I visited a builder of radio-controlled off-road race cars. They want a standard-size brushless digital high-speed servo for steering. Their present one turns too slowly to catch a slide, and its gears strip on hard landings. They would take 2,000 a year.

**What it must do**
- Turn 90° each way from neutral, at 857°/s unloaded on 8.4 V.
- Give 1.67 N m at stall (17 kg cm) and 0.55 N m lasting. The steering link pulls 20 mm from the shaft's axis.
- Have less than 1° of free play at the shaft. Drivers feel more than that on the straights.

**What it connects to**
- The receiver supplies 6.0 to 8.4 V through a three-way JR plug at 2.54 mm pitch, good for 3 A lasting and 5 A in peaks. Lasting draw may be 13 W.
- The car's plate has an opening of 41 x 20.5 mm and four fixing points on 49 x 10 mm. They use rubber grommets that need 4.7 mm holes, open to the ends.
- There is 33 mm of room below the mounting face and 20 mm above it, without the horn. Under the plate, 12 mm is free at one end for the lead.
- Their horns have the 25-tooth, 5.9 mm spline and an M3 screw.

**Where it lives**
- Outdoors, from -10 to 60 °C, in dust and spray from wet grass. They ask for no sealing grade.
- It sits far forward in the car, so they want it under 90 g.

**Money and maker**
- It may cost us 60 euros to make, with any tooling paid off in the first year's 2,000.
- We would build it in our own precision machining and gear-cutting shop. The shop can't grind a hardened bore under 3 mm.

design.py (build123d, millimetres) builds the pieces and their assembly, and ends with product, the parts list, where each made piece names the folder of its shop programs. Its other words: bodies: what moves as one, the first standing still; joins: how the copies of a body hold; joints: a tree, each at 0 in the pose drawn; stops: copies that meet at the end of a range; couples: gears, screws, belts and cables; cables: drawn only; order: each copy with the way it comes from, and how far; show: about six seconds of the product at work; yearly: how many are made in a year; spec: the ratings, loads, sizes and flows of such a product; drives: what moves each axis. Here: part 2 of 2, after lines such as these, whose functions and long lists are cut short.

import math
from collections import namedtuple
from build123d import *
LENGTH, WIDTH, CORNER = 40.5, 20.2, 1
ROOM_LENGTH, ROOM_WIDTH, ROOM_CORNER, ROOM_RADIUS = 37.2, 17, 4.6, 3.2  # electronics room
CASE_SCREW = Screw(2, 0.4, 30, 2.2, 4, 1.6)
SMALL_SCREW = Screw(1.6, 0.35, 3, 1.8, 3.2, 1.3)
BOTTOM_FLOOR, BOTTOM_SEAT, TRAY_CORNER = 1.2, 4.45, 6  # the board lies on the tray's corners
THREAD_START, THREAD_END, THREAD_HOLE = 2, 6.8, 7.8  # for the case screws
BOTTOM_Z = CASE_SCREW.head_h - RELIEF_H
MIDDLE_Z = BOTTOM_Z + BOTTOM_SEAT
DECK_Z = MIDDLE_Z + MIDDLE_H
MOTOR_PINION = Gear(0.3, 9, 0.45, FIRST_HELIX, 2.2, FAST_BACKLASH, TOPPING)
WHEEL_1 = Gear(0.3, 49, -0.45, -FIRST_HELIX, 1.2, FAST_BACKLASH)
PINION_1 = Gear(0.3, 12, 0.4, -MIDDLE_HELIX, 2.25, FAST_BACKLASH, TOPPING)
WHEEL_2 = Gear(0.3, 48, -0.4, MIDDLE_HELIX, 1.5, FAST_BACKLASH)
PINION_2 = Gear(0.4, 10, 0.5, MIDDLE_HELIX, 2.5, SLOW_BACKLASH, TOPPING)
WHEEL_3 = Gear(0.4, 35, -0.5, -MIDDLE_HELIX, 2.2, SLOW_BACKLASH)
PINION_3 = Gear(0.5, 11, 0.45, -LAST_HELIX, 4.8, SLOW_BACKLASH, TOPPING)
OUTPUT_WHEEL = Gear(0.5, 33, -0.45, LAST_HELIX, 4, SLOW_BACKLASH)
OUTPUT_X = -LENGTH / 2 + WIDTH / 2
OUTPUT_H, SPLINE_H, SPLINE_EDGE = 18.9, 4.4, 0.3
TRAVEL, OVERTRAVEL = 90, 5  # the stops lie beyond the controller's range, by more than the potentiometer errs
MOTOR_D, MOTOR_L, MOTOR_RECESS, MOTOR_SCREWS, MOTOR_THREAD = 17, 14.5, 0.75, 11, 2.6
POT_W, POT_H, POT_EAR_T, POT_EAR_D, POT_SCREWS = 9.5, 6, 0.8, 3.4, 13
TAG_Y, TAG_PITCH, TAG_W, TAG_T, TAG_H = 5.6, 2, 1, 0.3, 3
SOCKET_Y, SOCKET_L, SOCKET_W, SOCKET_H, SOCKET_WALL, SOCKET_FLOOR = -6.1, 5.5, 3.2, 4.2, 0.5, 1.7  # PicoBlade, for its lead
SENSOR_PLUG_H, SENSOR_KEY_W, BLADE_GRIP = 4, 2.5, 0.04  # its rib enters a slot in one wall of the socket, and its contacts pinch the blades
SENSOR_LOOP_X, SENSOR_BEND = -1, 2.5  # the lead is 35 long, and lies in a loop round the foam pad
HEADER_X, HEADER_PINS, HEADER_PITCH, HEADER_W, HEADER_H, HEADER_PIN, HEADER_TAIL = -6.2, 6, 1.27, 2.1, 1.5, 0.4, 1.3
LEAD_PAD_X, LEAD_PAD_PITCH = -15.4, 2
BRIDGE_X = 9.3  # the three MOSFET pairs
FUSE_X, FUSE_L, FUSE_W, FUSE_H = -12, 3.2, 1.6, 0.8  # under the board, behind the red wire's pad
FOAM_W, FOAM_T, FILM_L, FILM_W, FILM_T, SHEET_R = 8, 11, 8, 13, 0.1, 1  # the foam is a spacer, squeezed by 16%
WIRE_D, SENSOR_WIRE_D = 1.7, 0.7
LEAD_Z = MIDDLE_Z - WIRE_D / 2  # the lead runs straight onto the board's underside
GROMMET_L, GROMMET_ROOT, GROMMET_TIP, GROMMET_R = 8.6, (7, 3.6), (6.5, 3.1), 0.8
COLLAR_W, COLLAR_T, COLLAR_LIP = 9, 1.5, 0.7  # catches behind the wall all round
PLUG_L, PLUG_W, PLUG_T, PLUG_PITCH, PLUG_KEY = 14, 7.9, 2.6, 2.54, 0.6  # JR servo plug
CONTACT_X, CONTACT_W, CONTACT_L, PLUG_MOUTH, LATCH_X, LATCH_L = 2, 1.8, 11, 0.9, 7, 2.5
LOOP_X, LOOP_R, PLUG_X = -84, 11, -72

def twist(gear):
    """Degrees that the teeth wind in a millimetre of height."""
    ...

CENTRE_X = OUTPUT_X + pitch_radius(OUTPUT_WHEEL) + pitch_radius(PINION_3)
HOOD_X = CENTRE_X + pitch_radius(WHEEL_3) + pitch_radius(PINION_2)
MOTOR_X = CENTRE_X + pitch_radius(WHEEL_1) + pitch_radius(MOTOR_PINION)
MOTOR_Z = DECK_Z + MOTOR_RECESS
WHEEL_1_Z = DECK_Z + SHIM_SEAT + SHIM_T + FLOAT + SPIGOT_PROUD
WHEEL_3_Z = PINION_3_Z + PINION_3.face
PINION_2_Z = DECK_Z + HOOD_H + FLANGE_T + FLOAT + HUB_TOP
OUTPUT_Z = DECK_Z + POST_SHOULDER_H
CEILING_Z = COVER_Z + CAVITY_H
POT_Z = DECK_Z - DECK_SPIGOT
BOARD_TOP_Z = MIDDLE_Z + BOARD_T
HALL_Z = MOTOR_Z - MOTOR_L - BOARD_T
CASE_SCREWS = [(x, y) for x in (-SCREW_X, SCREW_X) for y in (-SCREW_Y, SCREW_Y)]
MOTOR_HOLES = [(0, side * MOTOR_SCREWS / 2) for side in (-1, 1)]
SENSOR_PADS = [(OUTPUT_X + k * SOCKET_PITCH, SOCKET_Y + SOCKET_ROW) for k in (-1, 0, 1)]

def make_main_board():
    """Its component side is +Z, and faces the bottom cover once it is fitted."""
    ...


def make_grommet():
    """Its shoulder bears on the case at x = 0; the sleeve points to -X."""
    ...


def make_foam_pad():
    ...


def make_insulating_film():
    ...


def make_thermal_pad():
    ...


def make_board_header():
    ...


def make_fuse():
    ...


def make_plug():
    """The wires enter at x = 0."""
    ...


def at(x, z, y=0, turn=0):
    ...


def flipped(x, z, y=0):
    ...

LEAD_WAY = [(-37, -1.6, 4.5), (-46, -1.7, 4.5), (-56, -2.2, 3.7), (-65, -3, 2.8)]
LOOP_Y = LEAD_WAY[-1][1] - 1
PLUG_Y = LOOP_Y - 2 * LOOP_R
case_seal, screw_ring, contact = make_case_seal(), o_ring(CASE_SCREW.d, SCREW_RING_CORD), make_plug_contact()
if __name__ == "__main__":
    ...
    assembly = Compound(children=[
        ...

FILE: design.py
        at(MOTOR_X + HEADER_X, HALL_Z - HEADER_H) * make_board_header(),  # Board header-1
        flipped(0, BOARD_TOP_Z) * make_main_board(),  # Main board-1
        at(FUSE_X, MIDDLE_Z - FUSE_H) * make_fuse(),  # Fuse-1
        at(MOTOR_X, HALL_Z - FILM_T) * make_insulating_film(),  # Insulating film-1
        at(OUTPUT_X, BOARD_TOP_Z) * make_foam_pad(),  # Foam pad-1
        at(BRIDGE_X, BOTTOM_Z + BOTTOM_FLOOR) * make_thermal_pad(),  # Thermal pad-1
        at(-LENGTH / 2, LEAD_Z) * make_grommet(),  # Grommet-1
        at(PLUG_X, PLUG_T / 2, PLUG_Y) * make_plug(),  # Plug-1
        *[at(PLUG_X + CONTACT_X, PLUG_T / 2, PLUG_Y + k * PLUG_PITCH) * contact for k in (-1, 0, 1)],  # Plug contact
    ])


def lead_wire(k, finish):
    """Wire k of the flat lead, counted across from its middle."""
    side, west, east, floor = k * WIRE_D, [-1, 0, 0], [1, 0, 0], WIRE_D / 2
    way = [([LEAD_PAD_X, k * LEAD_PAD_PITCH, LEAD_Z], west), ([COLLAR_T - ROOM_LENGTH / 2, side, LEAD_Z], west), ([-LENGTH / 2 - GROMMET_L, side, LEAD_Z], west)]
    stations = [(-LENGTH / 2 - GROMMET_L, 0, LEAD_Z), *LEAD_WAY, (LOOP_X, LOOP_Y, floor)]
    way += [([x, y + side, z], list((Vector(after) - Vector(before)).normalized())) for before, (x, y, z), after in zip(stations, stations[1:], stations[2:])]
    way += [([LOOP_X, LOOP_Y + side, floor], west), ([LOOP_X - LOOP_R - side, LOOP_Y - LOOP_R, floor], [0, -1, 0]), ([LOOP_X, PLUG_Y - side, floor], east)]
    way += [([x, PLUG_Y - k * PLUG_PITCH, PLUG_T / 2], east) for x in (PLUG_X, PLUG_X + CONTACT_X)]
    return {"d": WIRE_D, "finish": finish, "through": [["case", point, heading] for point, heading in way]}


def sensor_wire(k, finish):
    """Wire k of three, one over another: from a tag of the potentiometer, over the storage capacitor, into its plug."""
    (plug_x, plug_y), tag_x = SENSOR_PADS[1 - k], OUTPUT_X + k * TAG_PITCH
    tag_z, plug_z = POT_Z - POT_H / 2 - TAG_H, BOARD_TOP_Z + SOCKET_FLOOR + SENSOR_PLUG_H
    low, high = tag_z - SENSOR_BEND + (k - 1) * SENSOR_WIRE_D, plug_z + SENSOR_BEND + (k + 1) * SENSOR_WIRE_D
    down, east, south, west, turn_x = [0, 0, -1], [1, 0, 0], [0, -1, 0], [-1, 0, 0], SENSOR_LOOP_X - SENSOR_BEND
    way = [([tag_x, TAG_Y, tag_z], down), ([tag_x + tag_z - low, TAG_Y, low], east), ([turn_x, TAG_Y, low], east), ([SENSOR_LOOP_X, TAG_Y - SENSOR_BEND, low], south),
           ([SENSOR_LOOP_X, plug_y + SENSOR_BEND, high], south), ([turn_x, plug_y, high], west), ([plug_x + high - plug_z, plug_y, high], west), ([plug_x, plug_y, plug_z], down)]
    return {"d": SENSOR_WIRE_D, "finish": finish, "through": [["case", point, heading] for point, heading in way]}


def made(folder, material, finish, **more):
    return {"folder": folder, "material": material, "finish": finish, **more}


def bought(name, material, finish, grams, **more):
    return {"bought": name, "material": material, "finish": finish, "grams": grams, **more}


def tapped(d, pitch, spots, start, end):
    return [{"male": False, "d": d, "pitch": pitch, "from": [x, y, start], "to": [x, y, end]} for x, y in spots]


def hinge(name, x, z, **more):
    return {"name": name, "type": "hinge", "on": "case", "moves": name, "at": [x, 0, z], "axis": [0, 0, 1], **more}


def put(*copies, way=(0, 0, 1), travel=20, **more):
    return {"put": list(copies), "from": list(way), "travel": travel, **more}


def twisted_in(gear, x):
    """A helical gear screws itself into mesh."""
    return {"lead": 360 / twist(gear), "at": [x, 0, DECK_Z]}


def copies(piece, count):
    return [f"{piece}-{k + 1}" for k in range(count)]


ALLOY, GEAR_STEEL = "aluminium 6061-T6", "case-hardening steel 16MnCr5"
SILVER, RED = "anodised aluminium", "#a5121c anodised aluminium"
MOTOR = "brushless servo motor 17 x 14.5, inner rotor, 4 poles, with sensor magnet and flatted shaft, 8.4 V, 3900 rpm/V, 0.8 ohm, 1.6 A lasting, 11.5 mN m at 4.7 A peak"
POTENTIOMETER = "servo potentiometer 9.5 mm, 5k linear, 220 deg, flatted plastic shaft"
BIG_BEARING, SMALL_BEARING, PLUG = "ball bearing MR106ZZ 6 x 10 x 3, clearance MC5", "ball bearing MR62ZZ 2 x 6 x 2.5, clearance MC5", "JR servo plug, 3 ways, 2.54 mm, 3 A lasting, 5 A peak"
BELOW = (0, 0, -1)
HORN_REACH = 20  # the usual horn, whose link pulls the shaft sideways
VOLTS, MOTOR_OHMS, CURRENT_LIMIT = 8.4, 0.8, 4.7
STALL_TORQUE, SPEED = 1.67, 857  # the motor at its current limit through 229:1, at 64% in all; its speed at 8.4 V

product = {
    "name": "Brushless digital servo with helical gears, standard size, 17 kg cm",
    "yearly": 2000,
    "pieces": {
        "Gear cover": made("gear_cover", ALLOY, SILVER, threads=tapped(CASE_SCREW.d, CASE_SCREW.pitch, CASE_SCREWS, THREAD_START, THREAD_END)),
        "Gear deck": made("gear_deck", ALLOY, RED),
        "Middle case": made("middle_case", ALLOY, RED, inside="aluminium"),
        "Bottom cover": made("bottom_cover", ALLOY, SILVER),
        "Output gear": made("output_gear", GEAR_STEEL, "#55524e steel"),
        "Wheel 1": made("wheel_1", GEAR_STEEL, "steel"),
        "Wheel 2": made("wheel_2", GEAR_STEEL, "steel"),
        "Wheel 3": made("wheel_3", GEAR_STEEL, "steel"),
        "Pinion 1": made("pinion_1", GEAR_STEEL, "steel"),
        "Pinion 2": made("pinion_2", GEAR_STEEL, "steel"),
        "Pinion 3": made("pinion_3", GEAR_STEEL, "steel"),
        "Motor pinion": made("motor_pinion", "brass C360", "brass"),
        "Bush": made("bush", "phosphor bronze", "bronze"),
        "Main board": made("main_board", "FR4", "green plastic"),
        "Hall board": made("hall_board", "FR4", "green plastic"),
        "Grommet": made("grommet", "rubber NBR", "black rubber"),
        "Label": made("label", "PC", "#1c1a1b plastic"),
        "Insulating film": made("insulating_film", "PC", "clear"),
        "Foam pad": made("foam_pad", "foam", "dark grey plastic"),
        "Thermal pad": made("thermal_pad", "silicone", "#8fa9c4 plastic"),
        "Motor stator": bought(MOTOR, "steel", "nickel", 11, threads=tapped(SMALL_SCREW.d, SMALL_SCREW.pitch, MOTOR_HOLES, 0, -MOTOR_THREAD)),
        "Motor rotor": bought(MOTOR, "steel", "steel", 4),
        "Motor sensor magnet": bought(MOTOR, "bonded neodymium magnet", "dark grey paint", 0.24),
        "Potentiometer body": bought(POTENTIOMETER, "PBT-GF30", "black plastic", 0.9),
        "Potentiometer shaft": bought(POTENTIOMETER, "PBT-GF30", "white plastic", 0.2),
        "Potentiometer socket": bought("PicoBlade socket 53047-0310, 3 ways, 1.25 mm, upright", "PA6", "white plastic", 0.08),
        "Potentiometer plug": bought("PicoBlade plug 51021-0300 with crimped contacts, 3 ways, 1.25 mm", "PA6", "white plastic", 0.06),
        "Output bearing inner ring": bought(BIG_BEARING, "bearing steel", "ground steel", 0.25),
        "Output bearing outer ring": bought(BIG_BEARING, "bearing steel", "ground steel", 0.5),
        "Pin bearing inner ring": bought(SMALL_BEARING, "bearing steel", "ground steel", 0.08),
        "Pin bearing outer ring": bought(SMALL_BEARING, "bearing steel", "ground steel", 0.22),
        "Centre pin": bought("hardened dowel pin 2 m6 x 16, steel, ISO 8734", "hardened bearing steel, 60 HRC", "ground steel", 0.39),
        "Stop pin": bought("grooved pin 2 x 5, DIN 1473, hardened", "hardened alloy steel, 45 HRC", "steel", 0.12),
        "Thrust shim": bought("shim ring 2 x 3.2 x 0.2, hardened steel", "hardened steel", "steel", 0.01),
        "Case screw": bought("pan head servo case screw M2 x 30, cross recess, 8.8", "steel", "blackened steel", 0.85,
                             threads=[{"male": True, "d": CASE_SCREW.d, "pitch": CASE_SCREW.pitch, "from": [0, 0, 0], "to": [0, 0, -CASE_SCREW.length]}]),
        "Motor screw, thread lock": {"bought": "ISO7045 M1.6x3"},
        "Potentiometer screw, thread lock": {"bought": "ISO7045 M1.6x3"},
        "Case O-ring": bought("O-ring 34 x 0.6, NBR 70", "rubber NBR", "black rubber", 0.04),
        "Screw O-ring": {"bought": "ORING 2x0.5", "material": "rubber NBR"},
        "Shaft O-ring": {"bought": "ORING 5.8x0.8", "material": "rubber NBR"},
        "Board header": bought("pin header 1x6, 1.27 mm pitch, straight", "PA6", "black plastic", 0.05),
        "Fuse": bought("chip fuse 1206, 5 A, 32 V, for 125 C", "FR4", "white plastic", 0.01),
        "Plug": bought(PLUG, "PA6", "black plastic", 0.2),
        "Plug contact": bought(PLUG, "brass", "gold", 0.08),
    },
    # The thrust shims are loose on their pins and the inner rings slide on; each is listed with what drags it round
    "bodies": {
        "case": ["Gear deck-1"],
        "output": ["Output gear-1", "Stop pin-1", "Output bearing outer ring-1", "Output bearing inner ring-2", "Potentiometer shaft-1"],
        "gear 3": ["Wheel 3-1", "Pinion 3-1", "Thrust shim-3"],
        "gear 2": ["Wheel 2-1", "Pinion 2-1", "Thrust shim-4", "Pin bearing inner ring-1"],
        "gear 1": ["Wheel 1-1", "Pinion 1-1", "Thrust shim-2"],
        "rotor": ["Motor rotor-1", "Motor sensor magnet-1", "Motor pinion-1"],
    },
    "joins": [
        *[[f"Wheel {k}-1", f"Pinion {k}-1", "press"] for k in (1, 2, 3)],
        ["Centre pin-1", "Gear deck-1", "press"],  # m6 in a reamed hole
        ["Stop pin-1", "Output gear-1", "press"],  # it grips by three ridges that stand 0.15 over the size drawn
        ["Motor pinion-1", "Motor rotor-1", "glue"],  # the flat carries the torque, and retaining compound the thrust
        ["Bush-1", "Gear deck-1", "press"],
        *[[ring, "Gear cover-1", "press"] for ring in ("Output bearing outer ring-2", "Pin bearing outer ring-1")],
        ["Potentiometer socket-1", "Main board-1", "solder"], ["Potentiometer plug-1", "Potentiometer socket-1", "press"],
        ["Hall board-1", "Motor stator-1", "solder"], ["Main board-1", "Motor stator-1", "solder"],
        ["Board header-1", "Hall board-1", "solder"], ["Board header-1", "Main board-1", "solder"],
        ["Fuse-1", "Main board-1", "solder"],
        ["Label-1", "Gear cover-1", "glue"], ["Insulating film-1", "Hall board-1", "glue"],
        ["Foam pad-1", "Main board-1", "glue"], ["Thermal pad-1", "Bottom cover-1", "glue"],
    ],
    "joints": [
        hinge("output", OUTPUT_X, CEILING_Z, range=[-TRAVEL, TRAVEL]),
        hinge("gear 3", CENTRE_X, WHEEL_3_Z),
        hinge("gear 2", HOOD_X, PINION_2_Z),
        hinge("gear 1", CENTRE_X, WHEEL_1_Z),
        hinge("rotor", MOTOR_X, MOTOR_Z),
    ],
    "stops": [{"joint": "output", "at": end, "between": ["Stop pin-1", "Gear cover-1"]} for end in (-TRAVEL - OVERTRAVEL, TRAVEL + OVERTRAVEL)],
    "couples": [
        {"follows": "gear 3", "drive": "output", "ratio": -OUTPUT_WHEEL.teeth / PINION_3.teeth, "between": ["Pinion 3-1", "Output gear-1"]},
        {"follows": "gear 2", "drive": "gear 3", "ratio": -WHEEL_3.teeth / PINION_2.teeth, "between": ["Pinion 2-1", "Wheel 3-1"]},
        {"follows": "gear 1", "drive": "gear 2", "ratio": -WHEEL_2.teeth / PINION_1.teeth, "between": ["Pinion 1-1", "Wheel 2-1"]},
        {"follows": "rotor", "drive": "gear 1", "ratio": -WHEEL_1.teeth / MOTOR_PINION.teeth, "between": ["Motor pinion-1", "Wheel 1-1"]},
    ],
    # Holding the rated torque takes 1.0 A and warms the case by 15 K in still air; driving against it without a break takes 1.55 A and 31 K.
    # At 60 C the case then reaches 91 C before gear friction, and the controller holds it below the 100 C that the seals bear. The parts on the boards are of the 125 C grade. Stall is for under a second.
    # The controller's program is left out: it closes the loop, advances the motor's timing at light load, slows the shaft before each end of its range,
    # holds the lasting draw below 13 W, and cuts back on a stall or a hot motor
    "drives": [{"joint": "output", "by": ["Motor stator-1", "Motor rotor-1"], "rated": 0.55, "peak": STALL_TORQUE, "speed": SPEED, "brake": False}],
    # Battery rail: 6.0 to 8.4 V from the receiver, by the red and brown wires of the lead (22 AWG), through a 5 A fuse and a shunt of 5 milliohms.
    # The shunt's amplifier lets the controller end each pulse at 4.7 A, at stall and in a reversal alike.
    # 3.3 V rail: 20 mA from the regulator on the main board, for the controller, the amplifier, the Hall sensors and the potentiometer.
    # Motor: three P and N half bridges on the main board, each with a gate driver on the battery rail, soldered to its three terminal pins.
    # Hall sensors and the motor's thermistor: on the Hall board, to the controller by the six-pin header.
    # Potentiometer: three wires to a keyed plug on the main board, its wiper to an analogue input.
    # Command: the orange wire, to a timer input. There is no brake or stop button; cutting the supply removes the torque.
    "cables": [
        lead_wire(-1, "#5e2a1c plastic"), lead_wire(0, "#d8201c plastic"), lead_wire(1, "#f5a623 plastic"),
        sensor_wire(-1, "red plastic"), sensor_wire(0, "white plastic"), sensor_wire(1, "black plastic"),
    ],
    "order": [
        put("Gear deck-1"),
        put("Bush-1", "Thrust shim-1", travel=12),
        {"group": "first gear", "steps": [put("Wheel 1-1"), put("Pinion 1-1", travel=5)]},
        put("@first gear", way=(0, -1, 0), travel=25),
        put("Centre pin-1", travel=12),
        put("Thrust shim-2", travel=12),
        {"group": "motor", "steps": [put("Motor stator-1", "Motor rotor-1", "Motor sensor magnet-1"), put("Motor pinion-1", travel=6),
                                     {"group": "hall board", "steps": [put("Hall board-1"), put("Board header-1", "Insulating film-1", way=BELOW, travel=6)]}, put("@hall board", way=BELOW, travel=6)]},
        put("@motor", way=BELOW, travel=10, **twisted_in(MOTOR_PINION, MOTOR_X)),
        put(*copies("Motor screw, thread lock", 2), travel=14),
        put("Potentiometer body-1", "Potentiometer shaft-1", way=BELOW, travel=35),
        put(*copies("Potentiometer screw, thread lock", 2), way=BELOW, travel=25),
        put("Output bearing inner ring-1", "Output bearing outer ring-1", travel=8),
        {"group": "second gear", "steps": [put("Wheel 2-1"), put("Pinion 2-1", travel=8), put("Thrust shim-4", travel=5)]},
        put("@second gear", travel=10, **twisted_in(WHEEL_2, HOOD_X)),
        {"group": "output gear", "steps": [put("Output gear-1"), put("Stop pin-1", travel=18)]},
        put("@output gear", travel=15),
        {"group": "third gear", "steps": [put("Wheel 3-1"), put("Pinion 3-1", way=BELOW, travel=5)]},
        put("@third gear", travel=25, **twisted_in(PINION_3, CENTRE_X)),
        put("Thrust shim-3", travel=5),
        put("Case O-ring-1", travel=25),  # gears, pin and bush are greased first; the grease is not drawn
        {"group": "cover", "steps": [put("Gear cover-1"), put("Shaft O-ring-1", way=BELOW), put("Output bearing inner ring-2", "Output bearing outer ring-2", way=BELOW),
                                     put("Pin bearing inner ring-1", "Pin bearing outer ring-1", way=BELOW)]},
        put("@cover", travel=25),
        put("Middle case-1", way=BELOW, travel=22),  # on a film of non-setting sealant, which is not drawn
        put("Case O-ring-2", way=BELOW, travel=8),
        # The potentiometer's lead hangs 20 out of the case, and is plugged in while the board is held beside it
        {"group": "board", "steps": [put("Main board-1"), put("Fuse-1", way=BELOW, travel=5), put("Potentiometer socket-1", "Foam pad-1", travel=12), put("Potentiometer plug-1", travel=6)]},
        put("@board", way=BELOW, travel=15),
        # The grommet is threaded on the plugged lead before that is soldered, and all three come in with the board
        put("Plug-1", *copies("Plug contact", 3)),
        put("Grommet-1", way=BELOW, travel=8),
        {"group": "bottom", "steps": [put("Bottom cover-1"), put("Thermal pad-1", travel=8)]},
        put("@bottom", way=BELOW, travel=10),
        put(*copies("Screw O-ring", 4), way=BELOW, travel=5),
        put(*copies("Case screw", 4), way=BELOW, travel=35),
        put("Label-1", travel=8),
    ],
    "show": [
        {"move": {"output": 60}, "seconds": 1},
        {"move": {"output": -60}, "seconds": 1.2},
        {"move": {"output": TRAVEL}, "seconds": 1.4},
        {"move": {"output": -TRAVEL}, "seconds": 1.5},
        {"move": {"output": 0}, "seconds": 1},
    ],
    "spec": {"grams": 72, "volts": VOLTS, "watts": 13, "use": "vehicle, outdoor", "celsius": [-10, 60],
             "loads": [{"joint": "output", "newton_metres": STALL_TORQUE},
                       {"on": "Output gear-1", "newtons": STALL_TORQUE / HORN_REACH * 1000, "way": [0, 1, 0], "at": [OUTPUT_X, 0, OUTPUT_Z + OUTPUT_H - SPLINE_H / 2]}]},
}
